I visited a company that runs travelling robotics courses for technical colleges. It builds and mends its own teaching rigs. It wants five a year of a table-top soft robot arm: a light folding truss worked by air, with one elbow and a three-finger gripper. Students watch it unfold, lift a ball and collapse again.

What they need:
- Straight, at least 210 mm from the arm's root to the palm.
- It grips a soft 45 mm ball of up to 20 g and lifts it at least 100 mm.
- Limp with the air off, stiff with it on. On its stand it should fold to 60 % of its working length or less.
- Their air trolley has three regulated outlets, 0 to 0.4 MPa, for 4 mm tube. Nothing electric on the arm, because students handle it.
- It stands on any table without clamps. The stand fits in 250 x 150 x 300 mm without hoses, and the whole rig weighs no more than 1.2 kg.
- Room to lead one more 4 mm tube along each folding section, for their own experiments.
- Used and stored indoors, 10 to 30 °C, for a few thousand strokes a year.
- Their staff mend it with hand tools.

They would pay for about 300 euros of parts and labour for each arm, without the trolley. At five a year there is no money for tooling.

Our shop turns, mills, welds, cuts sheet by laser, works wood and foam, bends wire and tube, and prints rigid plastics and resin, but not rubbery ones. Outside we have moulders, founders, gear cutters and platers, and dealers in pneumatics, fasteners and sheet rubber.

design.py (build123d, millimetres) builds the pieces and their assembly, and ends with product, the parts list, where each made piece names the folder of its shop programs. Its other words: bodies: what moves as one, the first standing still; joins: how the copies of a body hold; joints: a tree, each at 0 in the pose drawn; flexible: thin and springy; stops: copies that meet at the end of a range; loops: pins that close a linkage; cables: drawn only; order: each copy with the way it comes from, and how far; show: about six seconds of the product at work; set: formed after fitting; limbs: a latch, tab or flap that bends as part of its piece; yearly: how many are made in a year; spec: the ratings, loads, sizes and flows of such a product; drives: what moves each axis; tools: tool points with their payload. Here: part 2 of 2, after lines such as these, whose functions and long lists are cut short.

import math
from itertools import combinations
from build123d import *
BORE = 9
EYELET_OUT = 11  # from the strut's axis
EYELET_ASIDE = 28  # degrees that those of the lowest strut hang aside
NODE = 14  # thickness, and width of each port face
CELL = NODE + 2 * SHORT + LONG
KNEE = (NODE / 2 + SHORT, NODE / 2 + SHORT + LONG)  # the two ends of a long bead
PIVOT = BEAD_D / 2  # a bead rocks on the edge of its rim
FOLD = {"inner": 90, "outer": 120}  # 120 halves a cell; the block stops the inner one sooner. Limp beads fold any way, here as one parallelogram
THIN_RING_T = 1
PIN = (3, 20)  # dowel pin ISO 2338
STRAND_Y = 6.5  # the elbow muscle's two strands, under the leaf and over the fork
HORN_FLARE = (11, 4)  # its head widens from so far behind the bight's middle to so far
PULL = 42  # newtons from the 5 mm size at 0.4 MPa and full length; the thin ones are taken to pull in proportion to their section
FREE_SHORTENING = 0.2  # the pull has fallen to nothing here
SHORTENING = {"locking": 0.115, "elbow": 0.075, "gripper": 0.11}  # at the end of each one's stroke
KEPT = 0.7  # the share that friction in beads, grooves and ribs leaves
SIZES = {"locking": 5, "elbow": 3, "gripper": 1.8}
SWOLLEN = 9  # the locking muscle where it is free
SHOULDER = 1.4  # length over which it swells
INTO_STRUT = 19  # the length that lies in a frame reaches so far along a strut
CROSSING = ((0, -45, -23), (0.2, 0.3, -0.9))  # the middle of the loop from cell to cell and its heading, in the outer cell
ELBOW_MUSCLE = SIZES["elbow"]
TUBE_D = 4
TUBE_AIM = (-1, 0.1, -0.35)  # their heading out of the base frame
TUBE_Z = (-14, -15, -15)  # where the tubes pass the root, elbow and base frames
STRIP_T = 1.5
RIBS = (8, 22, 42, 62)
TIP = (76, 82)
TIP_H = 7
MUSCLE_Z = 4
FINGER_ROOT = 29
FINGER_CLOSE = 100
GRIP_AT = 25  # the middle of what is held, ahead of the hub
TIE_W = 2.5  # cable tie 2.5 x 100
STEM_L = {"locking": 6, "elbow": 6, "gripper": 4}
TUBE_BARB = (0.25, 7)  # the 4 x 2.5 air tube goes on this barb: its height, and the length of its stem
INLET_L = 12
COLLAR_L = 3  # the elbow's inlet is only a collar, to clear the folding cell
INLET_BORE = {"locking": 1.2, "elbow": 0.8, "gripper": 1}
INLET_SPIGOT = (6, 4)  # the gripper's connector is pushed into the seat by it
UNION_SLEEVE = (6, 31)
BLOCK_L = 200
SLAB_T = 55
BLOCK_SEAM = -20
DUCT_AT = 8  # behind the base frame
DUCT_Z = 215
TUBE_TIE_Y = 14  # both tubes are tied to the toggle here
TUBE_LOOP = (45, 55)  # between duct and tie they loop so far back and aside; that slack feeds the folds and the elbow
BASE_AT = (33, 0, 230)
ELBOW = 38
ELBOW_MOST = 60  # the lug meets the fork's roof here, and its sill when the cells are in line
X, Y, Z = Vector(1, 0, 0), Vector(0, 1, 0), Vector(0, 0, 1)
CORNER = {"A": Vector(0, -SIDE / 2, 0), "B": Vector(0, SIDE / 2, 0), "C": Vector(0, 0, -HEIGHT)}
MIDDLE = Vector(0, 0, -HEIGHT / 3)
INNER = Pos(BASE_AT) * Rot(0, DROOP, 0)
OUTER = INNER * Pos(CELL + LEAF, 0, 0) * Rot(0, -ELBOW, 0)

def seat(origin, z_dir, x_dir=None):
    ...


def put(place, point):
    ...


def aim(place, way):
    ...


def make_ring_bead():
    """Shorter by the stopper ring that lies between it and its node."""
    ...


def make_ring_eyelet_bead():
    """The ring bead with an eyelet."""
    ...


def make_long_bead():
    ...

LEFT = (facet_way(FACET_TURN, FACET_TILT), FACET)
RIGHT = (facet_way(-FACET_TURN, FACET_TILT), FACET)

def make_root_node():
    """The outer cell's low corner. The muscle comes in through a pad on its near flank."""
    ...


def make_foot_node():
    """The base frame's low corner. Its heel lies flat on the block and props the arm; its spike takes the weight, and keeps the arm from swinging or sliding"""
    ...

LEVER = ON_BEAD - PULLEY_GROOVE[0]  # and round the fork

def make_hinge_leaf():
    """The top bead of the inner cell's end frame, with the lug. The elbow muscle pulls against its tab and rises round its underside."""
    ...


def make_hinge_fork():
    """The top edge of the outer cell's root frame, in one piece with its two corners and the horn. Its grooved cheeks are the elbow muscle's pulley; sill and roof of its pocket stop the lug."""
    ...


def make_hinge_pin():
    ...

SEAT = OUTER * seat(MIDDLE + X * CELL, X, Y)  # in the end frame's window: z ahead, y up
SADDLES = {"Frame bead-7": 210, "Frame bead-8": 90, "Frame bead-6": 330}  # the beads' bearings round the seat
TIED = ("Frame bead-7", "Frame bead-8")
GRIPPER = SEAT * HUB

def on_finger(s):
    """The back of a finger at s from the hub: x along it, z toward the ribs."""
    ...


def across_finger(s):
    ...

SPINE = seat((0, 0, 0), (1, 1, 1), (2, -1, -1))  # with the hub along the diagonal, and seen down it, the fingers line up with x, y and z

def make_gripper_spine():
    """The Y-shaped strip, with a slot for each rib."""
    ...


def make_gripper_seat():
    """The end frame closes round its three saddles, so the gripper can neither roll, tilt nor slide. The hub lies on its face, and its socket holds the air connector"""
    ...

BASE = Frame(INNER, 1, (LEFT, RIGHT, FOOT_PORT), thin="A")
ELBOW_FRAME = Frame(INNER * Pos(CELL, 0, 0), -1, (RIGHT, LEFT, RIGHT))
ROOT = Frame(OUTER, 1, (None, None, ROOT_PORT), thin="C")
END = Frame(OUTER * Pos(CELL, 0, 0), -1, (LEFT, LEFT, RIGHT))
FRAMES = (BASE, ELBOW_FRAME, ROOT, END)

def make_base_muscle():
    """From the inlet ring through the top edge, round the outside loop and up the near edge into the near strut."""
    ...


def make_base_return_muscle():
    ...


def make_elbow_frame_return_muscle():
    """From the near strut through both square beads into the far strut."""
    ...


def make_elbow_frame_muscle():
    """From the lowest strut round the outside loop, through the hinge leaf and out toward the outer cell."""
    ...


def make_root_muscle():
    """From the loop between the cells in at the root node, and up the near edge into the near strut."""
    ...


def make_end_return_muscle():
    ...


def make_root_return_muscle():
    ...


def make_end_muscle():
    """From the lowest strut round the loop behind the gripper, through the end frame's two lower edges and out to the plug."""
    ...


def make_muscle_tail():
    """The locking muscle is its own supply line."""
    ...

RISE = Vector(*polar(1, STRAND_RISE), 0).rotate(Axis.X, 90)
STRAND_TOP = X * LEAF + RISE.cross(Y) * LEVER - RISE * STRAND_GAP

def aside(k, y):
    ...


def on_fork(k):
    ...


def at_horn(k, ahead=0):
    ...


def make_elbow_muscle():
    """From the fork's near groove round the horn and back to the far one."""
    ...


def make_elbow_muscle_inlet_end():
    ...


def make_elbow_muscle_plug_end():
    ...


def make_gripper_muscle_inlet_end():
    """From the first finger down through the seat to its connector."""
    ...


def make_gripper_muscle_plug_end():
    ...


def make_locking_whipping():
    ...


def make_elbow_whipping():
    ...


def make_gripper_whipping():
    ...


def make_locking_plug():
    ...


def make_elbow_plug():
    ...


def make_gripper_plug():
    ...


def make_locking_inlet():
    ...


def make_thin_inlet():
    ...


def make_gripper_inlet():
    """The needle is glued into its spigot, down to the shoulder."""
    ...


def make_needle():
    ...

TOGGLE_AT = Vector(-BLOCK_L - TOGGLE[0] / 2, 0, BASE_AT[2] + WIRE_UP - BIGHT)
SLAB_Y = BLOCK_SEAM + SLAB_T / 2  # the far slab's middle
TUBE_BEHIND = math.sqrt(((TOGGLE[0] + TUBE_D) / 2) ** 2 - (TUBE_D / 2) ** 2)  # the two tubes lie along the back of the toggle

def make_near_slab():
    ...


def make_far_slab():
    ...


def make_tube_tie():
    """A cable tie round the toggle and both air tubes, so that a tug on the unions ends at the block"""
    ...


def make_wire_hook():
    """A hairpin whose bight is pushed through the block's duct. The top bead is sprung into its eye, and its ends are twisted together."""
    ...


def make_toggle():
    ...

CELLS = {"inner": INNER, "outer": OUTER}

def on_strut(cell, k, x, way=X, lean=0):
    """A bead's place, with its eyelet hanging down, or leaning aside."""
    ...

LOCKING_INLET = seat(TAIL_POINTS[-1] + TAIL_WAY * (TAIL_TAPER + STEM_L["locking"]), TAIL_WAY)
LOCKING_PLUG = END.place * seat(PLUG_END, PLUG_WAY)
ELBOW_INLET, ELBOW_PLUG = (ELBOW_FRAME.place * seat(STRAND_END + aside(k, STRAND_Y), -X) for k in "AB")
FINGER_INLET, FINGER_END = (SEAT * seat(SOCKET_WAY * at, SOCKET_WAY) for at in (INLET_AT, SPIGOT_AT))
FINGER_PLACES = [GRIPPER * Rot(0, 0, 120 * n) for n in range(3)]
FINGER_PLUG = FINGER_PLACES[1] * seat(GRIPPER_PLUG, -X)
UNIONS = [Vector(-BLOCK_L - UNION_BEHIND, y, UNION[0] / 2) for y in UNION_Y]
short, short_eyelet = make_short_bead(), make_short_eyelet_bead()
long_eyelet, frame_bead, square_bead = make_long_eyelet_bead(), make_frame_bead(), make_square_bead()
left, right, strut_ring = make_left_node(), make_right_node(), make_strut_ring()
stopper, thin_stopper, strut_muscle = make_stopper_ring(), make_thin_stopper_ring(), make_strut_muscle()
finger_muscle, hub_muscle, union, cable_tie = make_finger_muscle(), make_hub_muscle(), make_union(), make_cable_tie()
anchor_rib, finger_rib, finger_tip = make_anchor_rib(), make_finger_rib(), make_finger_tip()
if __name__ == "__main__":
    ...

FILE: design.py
    locking_whipping, elbow_whipping, gripper_whipping = make_locking_whipping(), make_elbow_whipping(), make_gripper_whipping()
    assembly = Compound(children=[
        Pos(0, SLAB_Y, 0) * make_far_slab(),  # Far slab-1
        Pos(0, BLOCK_SEAM - SLAB_T / 2, 0) * make_near_slab(),  # Near slab-1
        Pos(BASE_AT) * make_wire_hook(),  # Wire hook-1
        seat(TOGGLE_AT, Y) * make_toggle(),  # Toggle-1
        *[f.place * f.node(k) * left for f in FRAMES for k in CORNER if f.ports[k] is LEFT],  # Left node
        *[f.place * f.node(k) * right for f in FRAMES for k in CORNER if f.ports[k] is RIGHT],  # Right node
        BASE.place * BASE.node("C") * make_foot_node(),  # Foot node-1
        ROOT.place * ROOT.node("C") * make_root_node(),  # Root node-1
        *[f.bead(*edge) * frame_bead for f, edges in ((BASE, "AB BC CA"), (ROOT, "BC CA"), (END, "BC CA AB")) for edge in edges.split()],  # Frame bead
        *[ELBOW_FRAME.bead(*edge) * square_bead for edge in ("BC", "CA")],  # Square bead
        ELBOW_FRAME.place * make_hinge_leaf(),  # Hinge leaf-1
        ROOT.place * make_hinge_fork(),  # Hinge fork-1
        ROOT.place * seat(Y * PIN[1] / 2, -Y) * make_hinge_pin(),  # Hinge pin-1
        *[f.ring(k) * stopper for f in FRAMES for k in CORNER if f.ports[k] and k not in f.thin],  # Stopper ring
        *[f.ring(k) * thin_stopper for f in FRAMES for k in f.thin],  # Thin stopper ring
        *[on_strut(cell, "A", NODE / 2 + THIN_RING_T, -X) * strut_ring for cell in (INNER, OUTER)],  # Strut ring
        on_strut(INNER, "A", NODE / 2 + THIN_RING_T) * make_ring_eyelet_bead(),  # Ring eyelet bead-1
        on_strut(OUTER, "A", NODE / 2 + THIN_RING_T) * make_ring_bead(),  # Ring bead-1
        on_strut(INNER, "B", NODE / 2) * short_eyelet,  # Short eyelet bead-1
        on_strut(INNER, "C", CELL - NODE / 2, -X, -EYELET_ASIDE) * short_eyelet,  # Short eyelet bead-2
        on_strut(OUTER, "B", NODE / 2) * short_eyelet,  # Short eyelet bead-3
        *[on_strut(cell, "C", NODE / 2) * short for cell in (INNER, OUTER)],  # Short bead
        *[on_strut(cell, k, KNEE[1]) * short for cell, struts in ((INNER, "AB"), (OUTER, "ABC")) for k in struts],  # Short bead
        *[on_strut(INNER, k, KNEE[0], X, -EYELET_ASIDE * (k == "C")) * long_eyelet for k in CORNER],  # Long eyelet bead
        *[on_strut(OUTER, k, KNEE[0]) * long_eyelet for k in "AB"],  # Long eyelet bead
        on_strut(OUTER, "C", KNEE[0]) * make_long_bead(),  # Long bead-1
        make_muscle_tail(),  # Muscle tail-1
        BASE.place * make_base_muscle(),  # Base muscle-1
        BASE.place * make_base_return_muscle(),  # Base return muscle-1
        ELBOW_FRAME.place * make_elbow_frame_return_muscle(),  # Elbow frame return muscle-1
        ELBOW_FRAME.place * make_elbow_frame_muscle(),  # Elbow frame muscle-1
        ROOT.place * make_root_muscle(),  # Root muscle-1
        END.place * make_end_return_muscle(),  # End return muscle-1
        ROOT.place * make_root_return_muscle(),  # Root return muscle-1
        END.place * make_end_muscle(),  # End muscle-1
        *[on_strut(cell, k, x) * strut_muscle for cell in (INNER, OUTER) for k in CORNER for x in (INTO_STRUT, CELL / 2)],  # Strut muscle
        LOCKING_INLET * make_locking_inlet(),  # Locking inlet-1
        LOCKING_PLUG * make_locking_plug(),  # Locking plug-1
        *[end * locking_whipping for end in (LOCKING_INLET, LOCKING_PLUG)],  # Locking whipping
        ELBOW_FRAME.place * Pos(aside("A", STRAND_Y)) * make_elbow_muscle_inlet_end(),  # Elbow muscle inlet end-1
        ELBOW_FRAME.place * Pos(aside("B", STRAND_Y)) * make_elbow_muscle_plug_end(),  # Elbow muscle plug end-1
        ROOT.place * make_elbow_muscle(),  # Elbow muscle-1
        ELBOW_INLET * make_thin_inlet(),  # Thin inlet-1
        ELBOW_PLUG * make_elbow_plug(),  # Elbow plug-1
        *[end * elbow_whipping for end in (ELBOW_INLET, ELBOW_PLUG)],  # Elbow whipping
        GRIPPER * SPINE.inverse() * make_gripper_spine(),  # Gripper spine-1
        SEAT * make_gripper_seat(),  # Gripper seat-1
        *[SEAT * Rot(0, 0, SADDLES[name]) * cable_tie for name in TIED],  # Cable tie
        *[place * across_finger(RIBS[0]).location * anchor_rib for place in FINGER_PLACES],  # Anchor rib
        *[place * across_finger(s).location * finger_rib for place in FINGER_PLACES for s in RIBS[1:]],  # Finger rib
        *[place * across_finger(TIP[0]).location * finger_tip for place in FINGER_PLACES],  # Finger tip
        *[place * finger_muscle for place in FINGER_PLACES],  # Finger muscle
        *[place * hub_muscle for place in FINGER_PLACES[1:]],  # Hub muscle
        GRIPPER * make_gripper_muscle_inlet_end(),  # Gripper muscle inlet end-1
        FINGER_PLACES[1] * make_gripper_muscle_plug_end(),  # Gripper muscle plug end-1
        FINGER_INLET * make_gripper_inlet(),  # Gripper inlet-1
        FINGER_END * Pos(0, 0, -STEM_L["gripper"]) * make_needle(),  # Needle-1
        FINGER_PLUG * make_gripper_plug(),  # Gripper plug-1
        *[end * gripper_whipping for end in (FINGER_END, FINGER_PLUG)],  # Gripper whipping
        Pos(TOGGLE_AT + Y * TUBE_TIE_Y) * make_tube_tie(),  # Tube tie-1
        *[seat(at, X) * union for at in UNIONS],  # Push-in union
    ])


# ---------------------------------------------------------------- product

IVORY, WHITE, ORANGE, BRAID, MILKY, CLEAR = "#e4e1cf plastic", "#f1f0f2 plastic", "#e8590f plastic", "#ecebe4 fabric", "#d9dcd8 plastic", "clear"


def made(material, finish, *names):
    return {name: {"folder": name.lower().replace(" ", "_"), "material": material, "finish": finish} for name in names}


def bought_muscle(size, grams_a_metre, lengths):
    """One muscle is one length. It is drawn in stretches, one for each part of the arm that it lies in, and as a cable between them"""
    unit = f"McKibben air muscle {SIZES[size]} mm, pneumatic actuator, silicone tube in aramid braid, 0.4 MPa"
    return {name: {"bought": unit, "material": "silicone", "finish": BRAID, "grams": round(grams_a_metre * length / 1000, 2)} for name, length in lengths.items()}


def copies(name, *numbers):
    return [f"{name}-{n}" for n in numbers]


def way(body, place, point, direction):
    return [body, put(place, point), aim(place, Vector(direction).normalized())]


# For each strut: its long bead, its last short bead, and the two halves of the muscle in it.
STRUTS = {
    ("inner", "A"): ("Long eyelet bead-1", "Short bead-3", *copies("Strut muscle", 1, 2)),
    ("inner", "B"): ("Long eyelet bead-2", "Short bead-4", *copies("Strut muscle", 3, 4)),
    ("inner", "C"): ("Long eyelet bead-3", "Short eyelet bead-2", *copies("Strut muscle", 5, 6)),
    ("outer", "A"): ("Long eyelet bead-4", "Short bead-5", *copies("Strut muscle", 7, 8)),
    ("outer", "B"): ("Long eyelet bead-5", "Short bead-6", *copies("Strut muscle", 9, 10)),
    ("outer", "C"): ("Long bead-1", "Short bead-7", *copies("Strut muscle", 11, 12)),
}
ENDS = {"inner": ("base", "elbow frame"), "outer": ("root frame", "end frame")}
SIDES = {"A": "near", "B": "far", "C": "low"}
RINGS = {BASE: {"A": "Thin stopper ring-1", "B": "Stopper ring-1", "C": "Stopper ring-2"}, ELBOW_FRAME: dict(zip(CORNER, copies("Stopper ring", 3, 4, 5))),
         ROOT: {"C": "Thin stopper ring-2"}, END: dict(zip(CORNER, copies("Stopper ring", 6, 7, 8)))}

# Each end of a muscle: its whipping, the muscle, the stem inside it, and the face that the whipping is glued to.
WHIPPED = [
    ("Locking whipping-1", "Muscle tail-1", "Locking inlet-1", "Locking inlet-1"), ("Locking whipping-2", "End muscle-1", "Locking plug-1", "Locking plug-1"),
    ("Elbow whipping-1", "Elbow muscle inlet end-1", "Thin inlet-1", "Thin inlet-1"), ("Elbow whipping-2", "Elbow muscle plug end-1", "Elbow plug-1", "Elbow plug-1"),
    ("Gripper whipping-1", "Gripper muscle inlet end-1", "Needle-1", "Gripper inlet-1"), ("Gripper whipping-2", "Gripper muscle plug end-1", "Gripper plug-1", "Gripper plug-1"),
]

ANCHOR_RIBS, TIPS = copies("Anchor rib", 1, 2, 3), copies("Finger tip", 1, 2, 3)
FINGER_RIBS = [copies("Finger rib", n + 1, n + 2, n + 3) for n in (0, 3, 6)]

# A frame and its short beads are one body only while the muscle clamps them; vented, they too are loose on it
bodies = {
    "base": ["Far slab-1"],
    "elbow frame": ["Short bead-3", "Left node-2", *copies("Right node", 2, 3), *copies("Square bead", 1, 2), "Hinge leaf-1", *RINGS[ELBOW_FRAME].values(),
                    "Elbow frame return muscle-1", "Elbow frame muscle-1", "Elbow muscle inlet end-1", "Elbow muscle plug end-1", "Thin inlet-1", "Elbow plug-1", *copies("Elbow whipping", 1, 2)],
    "root frame": ["Root node-1", *copies("Frame bead", 4, 5), "Hinge fork-1", "Hinge pin-1", *RINGS[ROOT].values(), "Strut ring-2", "Ring bead-1", "Short eyelet bead-3", "Short bead-2",
                   "Root muscle-1", "Root return muscle-1", *copies("Strut muscle", 7, 9, 11), "Elbow muscle-1"],
    "end frame": ["Short bead-5", *copies("Left node", 3, 4), "Right node-4", *SADDLES, *RINGS[END].values(), "End return muscle-1", "End muscle-1",
                  "Locking plug-1", "Locking whipping-2", "Gripper seat-1", "Gripper spine-1", *copies("Cable tie", 1, 2), *ANCHOR_RIBS, *[ribs[0] for ribs in FINGER_RIBS],
                  *copies("Hub muscle", 1, 2), "Gripper muscle inlet end-1", "Gripper muscle plug end-1", "Gripper inlet-1", "Needle-1", "Gripper plug-1", *copies("Gripper whipping", 1, 2)],
}

# Vented, the beads rock on their rims and a cell sags. The muscle closes all six gaps; shortened by that slack, it still clamps a strut with about 18 N.
joints, loops = [], []
for (cell, k), (long_bead, last_bead, first_half, second_half) in STRUTS.items():
    place, (root_body, end_body), strut = CELLS[cell], ENDS[cell], f"{cell} {SIDES[k]}"
    bodies[f"{strut} strut"] = [long_bead, second_half]
    joints.append({"name": f"{cell} deployment" if k == "A" else f"{strut} knee", "type": "hinge", "on": root_body, "moves": f"{strut} strut",
                   "at": put(place, CORNER[k] + X * KNEE[0] - Z * PIVOT), "axis": Y, "range": [0, FOLD[cell]], "flexes": first_half})
    joints.append({"name": f"{strut} second knee", "type": "hinge", "on": f"{strut} strut", "moves": end_body if k == "A" else f"{strut} bead",
                   "at": put(place, CORNER[k] + X * KNEE[1] + Z * PIVOT), "axis": -Y, "range": [0, FOLD[cell]], "flexes": second_half})
    if k != "A":
        bodies[f"{strut} bead"] = [last_bead]
        loops += [{"between": [f"{strut} bead", end_body], "at": put(place, CORNER[k] + X * (CELL - s)), "axis": aim(place, X)} for s in (INTO_STRUT - 1, NODE / 2)]
# The elbow moves with the cells locked at 0.4 MPa. Its own muscle's pressure sets and holds its angle; vented, it sinks onto the fork's sill.
joints.append({"name": "elbow", "type": "hinge", "on": "elbow frame", "moves": "root frame", "at": OUTER.position, "axis": -Y, "range": [-ELBOW, ELBOW_MOST - ELBOW]})

FINGERS = ("finger 1", "finger 2", "finger 3")
limbs = []
for n, (name, place) in enumerate(zip(FINGERS, FINGER_PLACES)):
    root_at = put(on_finger(FINGER_ROOT), Z * STRIP_T / 2)
    low = [put(SPINE, root_at).X if axis == n else -TIP[1] for axis in range(3)]
    limbs.append({"name": name, "of": "Gripper spine-1", "box": [low, [TIP[1] + TIP_H] * 3], "with": [f"Finger muscle-{n + 1}", *FINGER_RIBS[n][1:], TIPS[n]],
                  "at": put(place, root_at), "axis": aim(place, -Y), "range": [0, FINGER_CLOSE]})


def over_fork(k):
    return [way("elbow frame", ELBOW_FRAME.place, STRAND_TOP + aside(k, STRAND_Y), RISE), way("root frame", OUTER, on_fork(k), at_horn(k, -HORN_FLARE[1]) - on_fork(k))]


def through_inner_cell(side):
    """A tube's way along the middle of the inner cell, through the block, and round its loop of slack to the tie on the toggle."""
    y, (back, out) = side * TUBE_D / 2, TUBE_LOOP
    tied = TOGGLE_AT + Vector(-TUBE_BEHIND, TUBE_TIE_Y, -y)
    loop = [(Vector(-BLOCK_L - back + y, DUCT_AT + out / 2, DUCT_Z), Y), (Vector(-BLOCK_L - back / 2, TUBE_TIE_Y + out - y, (DUCT_Z + tied.Z) / 2), (X + Z).normalized()), (tied + Y * TIE_W, -Y), (tied - Y * TIE_W, -Y)]
    return [way("base", INNER, (KNEE[0], y, MIDDLE.Z), -X), way("base", INNER, (0, y, TUBE_Z[2]), TUBE_AIM), *[["base", (x, DUCT_AT + y, DUCT_Z), -X] for x in (0, -BLOCK_L)],
            *[["base", point, heading] for point, heading in loop], ["base", tied + Vector(-back / 2 + y, -back, -back), -Z]]


def to_union(n):
    return [["base", UNIONS[n] + X * UNION_SLEEVE[1] / 2, -X]]


def on_barb(body, place, length):
    return [way(body, place, Z * s, Z) for s in (length, length + TUBE_BARB[1])]


# Air is the only supply: the arm has no wire, board or sensor. On the bench, and left out, stand a compressor with filter, relief valve and
# manual dump valve, and three electro-pneumatic regulators (24 V, 0 to 0.4 MPa, each with its pressure sensor) set by a microcontroller's 10-bit converter.
#   Locking: union 1, 4 mm tube, locking inlet, 5 mm muscle through both cells, locking plug. Stiff from 0.1 MPa, and at 0.4 MPa while the arm works.
#   Elbow: union 2, 4 mm tube through the block and the inner cell, thin inlet, 3 mm muscle, elbow plug. It lifts; weight lowers.
#   Gripper: union 3, 4 mm tube through the block, both cells and the outer near strut's eyelet, gripper inlet and needle, 1.8 mm muscle, gripper plug. It closes; the strips spring open.
#   Stop: the dump valve vents gripper and elbow first, then the cells, which go limp.
cables = [
    # the locking muscle's loop from one cell to the other: 84 mm, free from ring to ring, so that it bends on 20 mm or more over the elbow's whole range
    {"d": SWOLLEN, "finish": BRAID, "through": [way("elbow frame", ELBOW_FRAME.place, ELBOW_FRAME.outside("A", SHOULDER), ELBOW_FRAME.port("A")),
                                                way("root frame", OUTER, *CROSSING), way("root frame", OUTER, ROOT.outside("C", SHOULDER), -ROOT.port("C"))]},
    # the elbow muscle, where it bends
    *[{"d": ELBOW_MUSCLE, "finish": BRAID, "through": over_fork(k)} for k in "AB"],
    # the three air tubes
    {"d": TUBE_D, "finish": CLEAR, "through": [*on_barb("base", LOCKING_INLET, INLET_L), *to_union(0)]},
    {"d": TUBE_D, "finish": CLEAR, "through": [*on_barb("elbow frame", ELBOW_INLET, COLLAR_L), *through_inner_cell(-1), *to_union(1)]},
    {"d": TUBE_D, "finish": CLEAR, "through": [*on_barb("end frame", FINGER_INLET, INLET_L), way("outer near strut", OUTER, CORNER["A"] + X * CELL / 2 - Z * EYELET_OUT, -X), way("root frame", OUTER, Z * TUBE_Z[0], -X),
                                               way("elbow frame", ELBOW_FRAME.place, Z * TUBE_Z[1], -X), *through_inner_cell(1), *to_union(2)]},
]


def one_by_one(names, **how):
    return [{"put": [name], **how} for name in names]


def lay(place, direction, *names):
    return one_by_one(names, travel=30, **{"from": aim(place, direction.normalized())})


# Each frame's pieces with the side that they come from: top bead, near and far node, the two side beads, low node.
SIDE_WAYS = (X, -Y, Y, CORNER["B"] + CORNER["C"] - MIDDLE * 2, CORNER["A"] + CORNER["C"] - MIDDLE * 2, -Z)
FRAME_PIECES = {
    BASE: ("Frame bead-1", "Left node-1", "Right node-1", "Frame bead-2", "Frame bead-3", "Foot node-1"),
    ELBOW_FRAME: ("Hinge leaf-1", "Right node-2", "Left node-2", "Square bead-1", "Square bead-2", "Right node-3"),
    ROOT: ("Hinge fork-1", None, None, "Frame bead-4", "Frame bead-5", "Root node-1"),
    END: ("Frame bead-8", "Left node-3", "Left node-4", "Frame bead-6", "Frame bead-7", "Right node-4"),
}


def lay_frame(f):
    ways = (Z, *SIDE_WAYS[1:]) if f is END else SIDE_WAYS  # the end frame is closed round the gripper's seat
    pieces = [step for name, side in zip(FRAME_PIECES[f], ways) if name for step in lay(f.place, side, name)]
    return [*pieces, *[{"put": [name], "from": aim(f.place, f.port(k)), "travel": 4} for k, name in RINGS[f].items()]]


def whip(place, fitting, whipping_name):
    return [{"put": [fitting], "from": aim(place, Z), "travel": 8}, {"put": [whipping_name], "in_place": "wound"}]


def lay_struts(cell, ring, firsts):
    return lay(CELLS[cell], X, ring, *firsts, *[STRUTS[cell, k][row] for row in (0, 1) for k in CORNER])


THREADING = ["Muscle tail-1", "Base muscle-1", *copies("Strut muscle", 1, 2), "Elbow frame return muscle-1", *copies("Strut muscle", 4, 3), "Base return muscle-1", *copies("Strut muscle", 5, 6), "Elbow frame muscle-1",
             "Root muscle-1", *copies("Strut muscle", 7, 8), "End return muscle-1", *copies("Strut muscle", 10, 9), "Root return muscle-1", *copies("Strut muscle", 11, 12), "End muscle-1"]

order = [
    {"group": "inlet", "steps": [{"put": ["Gripper inlet-1"]}, *lay(FINGER_INLET, -Z, "Needle-1")]},
    {"group": "strip", "steps": [
        {"put": ["Gripper spine-1"]},
        *[step for place, ribs in zip(FINGER_PLACES, FINGER_RIBS) for s, name in zip(RIBS[1:], ribs) for step in lay(place * on_finger(s), Z, name)],
        *[step for place, name in zip(FINGER_PLACES, TIPS) for step in lay(place * on_finger(TIP[0]), X, name)]]},
    {"group": "gripper", "steps": [
        {"put": ["Gripper seat-1"]}, *lay(GRIPPER, Z, "@strip", *ANCHOR_RIBS),
        *one_by_one(["Gripper muscle inlet end-1", "Finger muscle-1", "Hub muscle-2", "Finger muscle-3", "Hub muscle-1", "Finger muscle-2", "Gripper muscle plug end-1"], in_place="threaded"),
        *whip(FINGER_END, "@inlet", "Gripper whipping-1"), *whip(FINGER_PLUG, "Gripper plug-1", "Gripper whipping-2")]},
    {"group": "end", "steps": [{"put": ["@gripper"]}, *lay_frame(END)]},
    {"group": "arm", "steps": [
        *lay_frame(BASE), *lay_struts("inner", "Strut ring-1", ["Ring eyelet bead-1", "Short eyelet bead-1", "Short bead-1"]), *lay_frame(ELBOW_FRAME),
        *lay_frame(ROOT), *lay(OUTER, Y, "Hinge pin-1"), *lay_struts("outer", "Strut ring-2", ["Ring bead-1", "Short eyelet bead-3", "Short bead-2"]), {"put": ["@end"], "from": aim(OUTER, X), "travel": 50},
        *one_by_one(THREADING, in_place="threaded"), *whip(LOCKING_PLUG, "Locking plug-1", "Locking whipping-2"), *whip(LOCKING_INLET, "Locking inlet-1", "Locking whipping-1"),
        *one_by_one(["Elbow muscle inlet end-1", "Elbow muscle-1", "Elbow muscle plug end-1"], in_place="threaded"),
        *whip(ELBOW_INLET, "Thin inlet-1", "Elbow whipping-1"), *whip(ELBOW_PLUG, "Elbow plug-1", "Elbow whipping-2"), *one_by_one(copies("Cable tie", 1, 2), in_place="tied")]},
    {"put": ["Far slab-1"]}, {"put": ["Near slab-1"], "from": -Y, "travel": 30},
    {"put": ["@arm"], "from": X, "travel": 120}, {"put": ["Wire hook-1"], "in_place": "tied"}, {"put": ["Toggle-1"], "from": Y, "travel": 30}, {"put": ["Tube tie-1"], "in_place": "tied"},
    {"put": copies("Push-in union", 1, 2, 3), "from": Z, "travel": 30},
]


def drive(joint, by, size, pulls, lever, speed):
    """A muscle that pulls so many times on this lever: peak at its full length, rated at the end of its stroke."""
    peak = KEPT * PULL * (SIZES[size] / SIZES["locking"]) ** 2 * pulls * lever / 1000
    return {"joint": joint, "by": by, "rated": round(peak * (1 - SHORTENING[size] / FREE_SHORTENING), 3), "peak": round(peak, 3), "speed": speed}


def feed(place, length, size):
    """Air from the tube's barb through an inlet into its muscle."""
    return {"of": "air", "bar": 4, "in": put(place, Z * (length + TUBE_BARB[1] - 1)), "out": put(place, -Z * (STEM_L[size] + 1)), "bore": INLET_BORE[size] - 0.2}


def pose(seconds, fold=0, elbow=0, fingers=0):
    return {"move": {**{f"{cell} deployment": fold for cell in CELLS}, "elbow": elbow, **{name: fingers for name in FINGERS}}, "seconds": seconds}


product = {
    "name": "Deployable pneumatic truss robot arm with three-finger gripper",
    "yearly": 5,
    "pieces": {
        **made("PLA", IVORY, "Short bead", "Short eyelet bead", "Ring bead", "Ring eyelet bead", "Long bead", "Long eyelet bead", "Frame bead", "Square bead"),
        **made("PLA", WHITE, "Left node", "Right node", "Root node", "Foot node", "Hinge leaf"),
        **made("resin", WHITE, "Hinge fork"),  # a tough grade, as strong across its layers as along them
        **made("PLA", ORANGE, "Stopper ring", "Thin stopper ring", "Strut ring", "Anchor rib", "Finger rib", "Finger tip"),
        **made("PLA", "black plastic", "Gripper seat"),
        **made("rubber", ORANGE, "Gripper spine"),
        **made("resin", MILKY, "Locking plug", "Elbow plug", "Gripper plug", "Locking inlet", "Thin inlet", "Gripper inlet"),
        **made("foam", "black foam", "Near slab", "Far slab"),
        "Wire hook": {"folder": "wire_hook", "material": "stainless steel 304", "finish": "stainless steel", "flexible": True, "set": True},
        "Hinge pin": {"bought": "ISO2338 3x20"},
        "Needle": {"bought": "needle tube 1.4 x 0.2 x 10, stainless, blunt", "material": "stainless steel 304", "finish": "stainless steel", "grams": 0.06},
        "Toggle": {"bought": "wood dowel 8 x 40, beech, plain", "material": "beech", "finish": "beech", "grams": 1.4},
        **{f"{size.title()} whipping": {"bought": f"whipping twine, aramid, 0.2 mm, {metres} m, set with cyanoacrylate", "material": "fabric", "finish": BRAID, "grams": round(0.05 * metres, 2)}
           for size, metres in (("locking", 1.5), ("elbow", 1.5), ("gripper", 0.5))},
        **bought_muscle("locking", 15, {"Muscle tail": 385, "Base muscle": 195, "Base return muscle": 75, "Elbow frame return muscle": 110, "Elbow frame muscle": 155,
                                        "Root muscle": 70, "End return muscle": 75, "Root return muscle": 75, "End muscle": 195, "Strut muscle": 32}),
        **bought_muscle("elbow", 5, {"Elbow muscle": 140, "Elbow muscle inlet end": 35, "Elbow muscle plug end": 35}),
        **bought_muscle("gripper", 2.2, {"Finger muscle": 106, "Hub muscle": 52, "Gripper muscle inlet end": 52, "Gripper muscle plug end": 25}),
        **{name: {"bought": "cable tie 2.5 x 100, nylon, 80 N", "material": "pa66", "finish": "black nylon", "grams": 0.15, "flexible": True} for name in ("Cable tie", "Tube tie")},
        "Push-in union": {"bought": "push-in pneumatic union, 4 mm tube, straight, 10 bar", "material": "acetal (POM)", "finish": "black plastic", "grams": 4},
    },
    "bodies": bodies,
    "joins": [
        ["Near slab-1", "Far slab-1", "glue"], ["Wire hook-1", "Frame bead-1", "tie"], ["Wire hook-1", "Toggle-1", "tie"], ["Tube tie-1", "Toggle-1", "tie"], ["Foot node-1", "Far slab-1", "press"],
        *[[tie, name, "tie"] for tie, bead_name in zip(copies("Cable tie", 1, 2), TIED) for name in (bead_name, "Gripper seat-1")],
        ["Hinge pin-1", "Hinge fork-1", "press"], ["Needle-1", "Gripper inlet-1", "glue"], ["Gripper inlet-1", "Gripper seat-1", "press"],
        *[[name, "Gripper seat-1", "press"] for name in ANCHOR_RIBS],
        *[[name, "Gripper spine-1", "snap"] for ribs in FINGER_RIBS for name in ribs], *[[name, "Gripper spine-1", "press"] for name in TIPS],
        *[join for thread, tube, inside, head in WHIPPED for join in ([inside, tube, "press"], [thread, tube, "tie"], [thread, head, "glue"])],
        *[[name, "Hinge leaf-1", "glue"] for name in copies("Elbow whipping", 1, 2)],  # the muscle's pull presses them on the tab; the glue keeps them there when it is slack
    ],
    "joints": joints,
    "stops": [{"joint": "elbow", "at": angle - ELBOW, "between": ["Hinge fork-1", "Hinge leaf-1"]} for angle in (0, ELBOW_MOST)],
    "loops": loops,
    "limbs": limbs,

    "drives": [  # both cells hang on one muscle, and all three fingers on another, so each set moves together; "by" names two stretches of it
        *[drive(f"{cell} deployment", STRUTS[cell, "A"][2:], "locking", 2 * len(CORNER), PIVOT - (BORE - SIZES["locking"]) / 2, 90) for cell in CELLS],
        drive("elbow", ["Elbow muscle inlet end-1", "Elbow muscle-1"], "elbow", 2, LEVER, 60),
        *[drive(name, [fixed, f"Finger muscle-{n + 1}"], "gripper", 2, MUSCLE_Z - STRIP_T / 2, 100)
          for n, (name, fixed) in enumerate(zip(FINGERS, ("Gripper muscle inlet end-1", "Hub muscle-1", "Hub muscle-2")))],
    ],
    "tools": [{"on": "Gripper spine-1", "at": put(GRIPPER, Z * GRIP_AT), "payload_kg": 0.02}],  # an estimate: a light ball, caged by the fingers
    "spec": {
        "grams": 965,
        "loads": [{"in": name, "bar": 4} for name in ("Locking inlet-1", "Thin inlet-1", "Gripper inlet-1")],
        "flows": [feed(LOCKING_INLET, INLET_L, "locking"), feed(ELBOW_INLET, COLLAR_L, "elbow"), feed(FINGER_END, INLET_SPIGOT[1] + INLET_L, "gripper")],
    },
    "cables": cables,
    "order": order,
    "show": [
        pose(1, elbow=-22),
        pose(0.9, elbow=-22, fingers=90),
        pose(1.2, elbow=20, fingers=90),
        pose(1.3, fold=60, fingers=90),
        pose(1.2, fingers=90),
        pose(0.8),
    ],
}
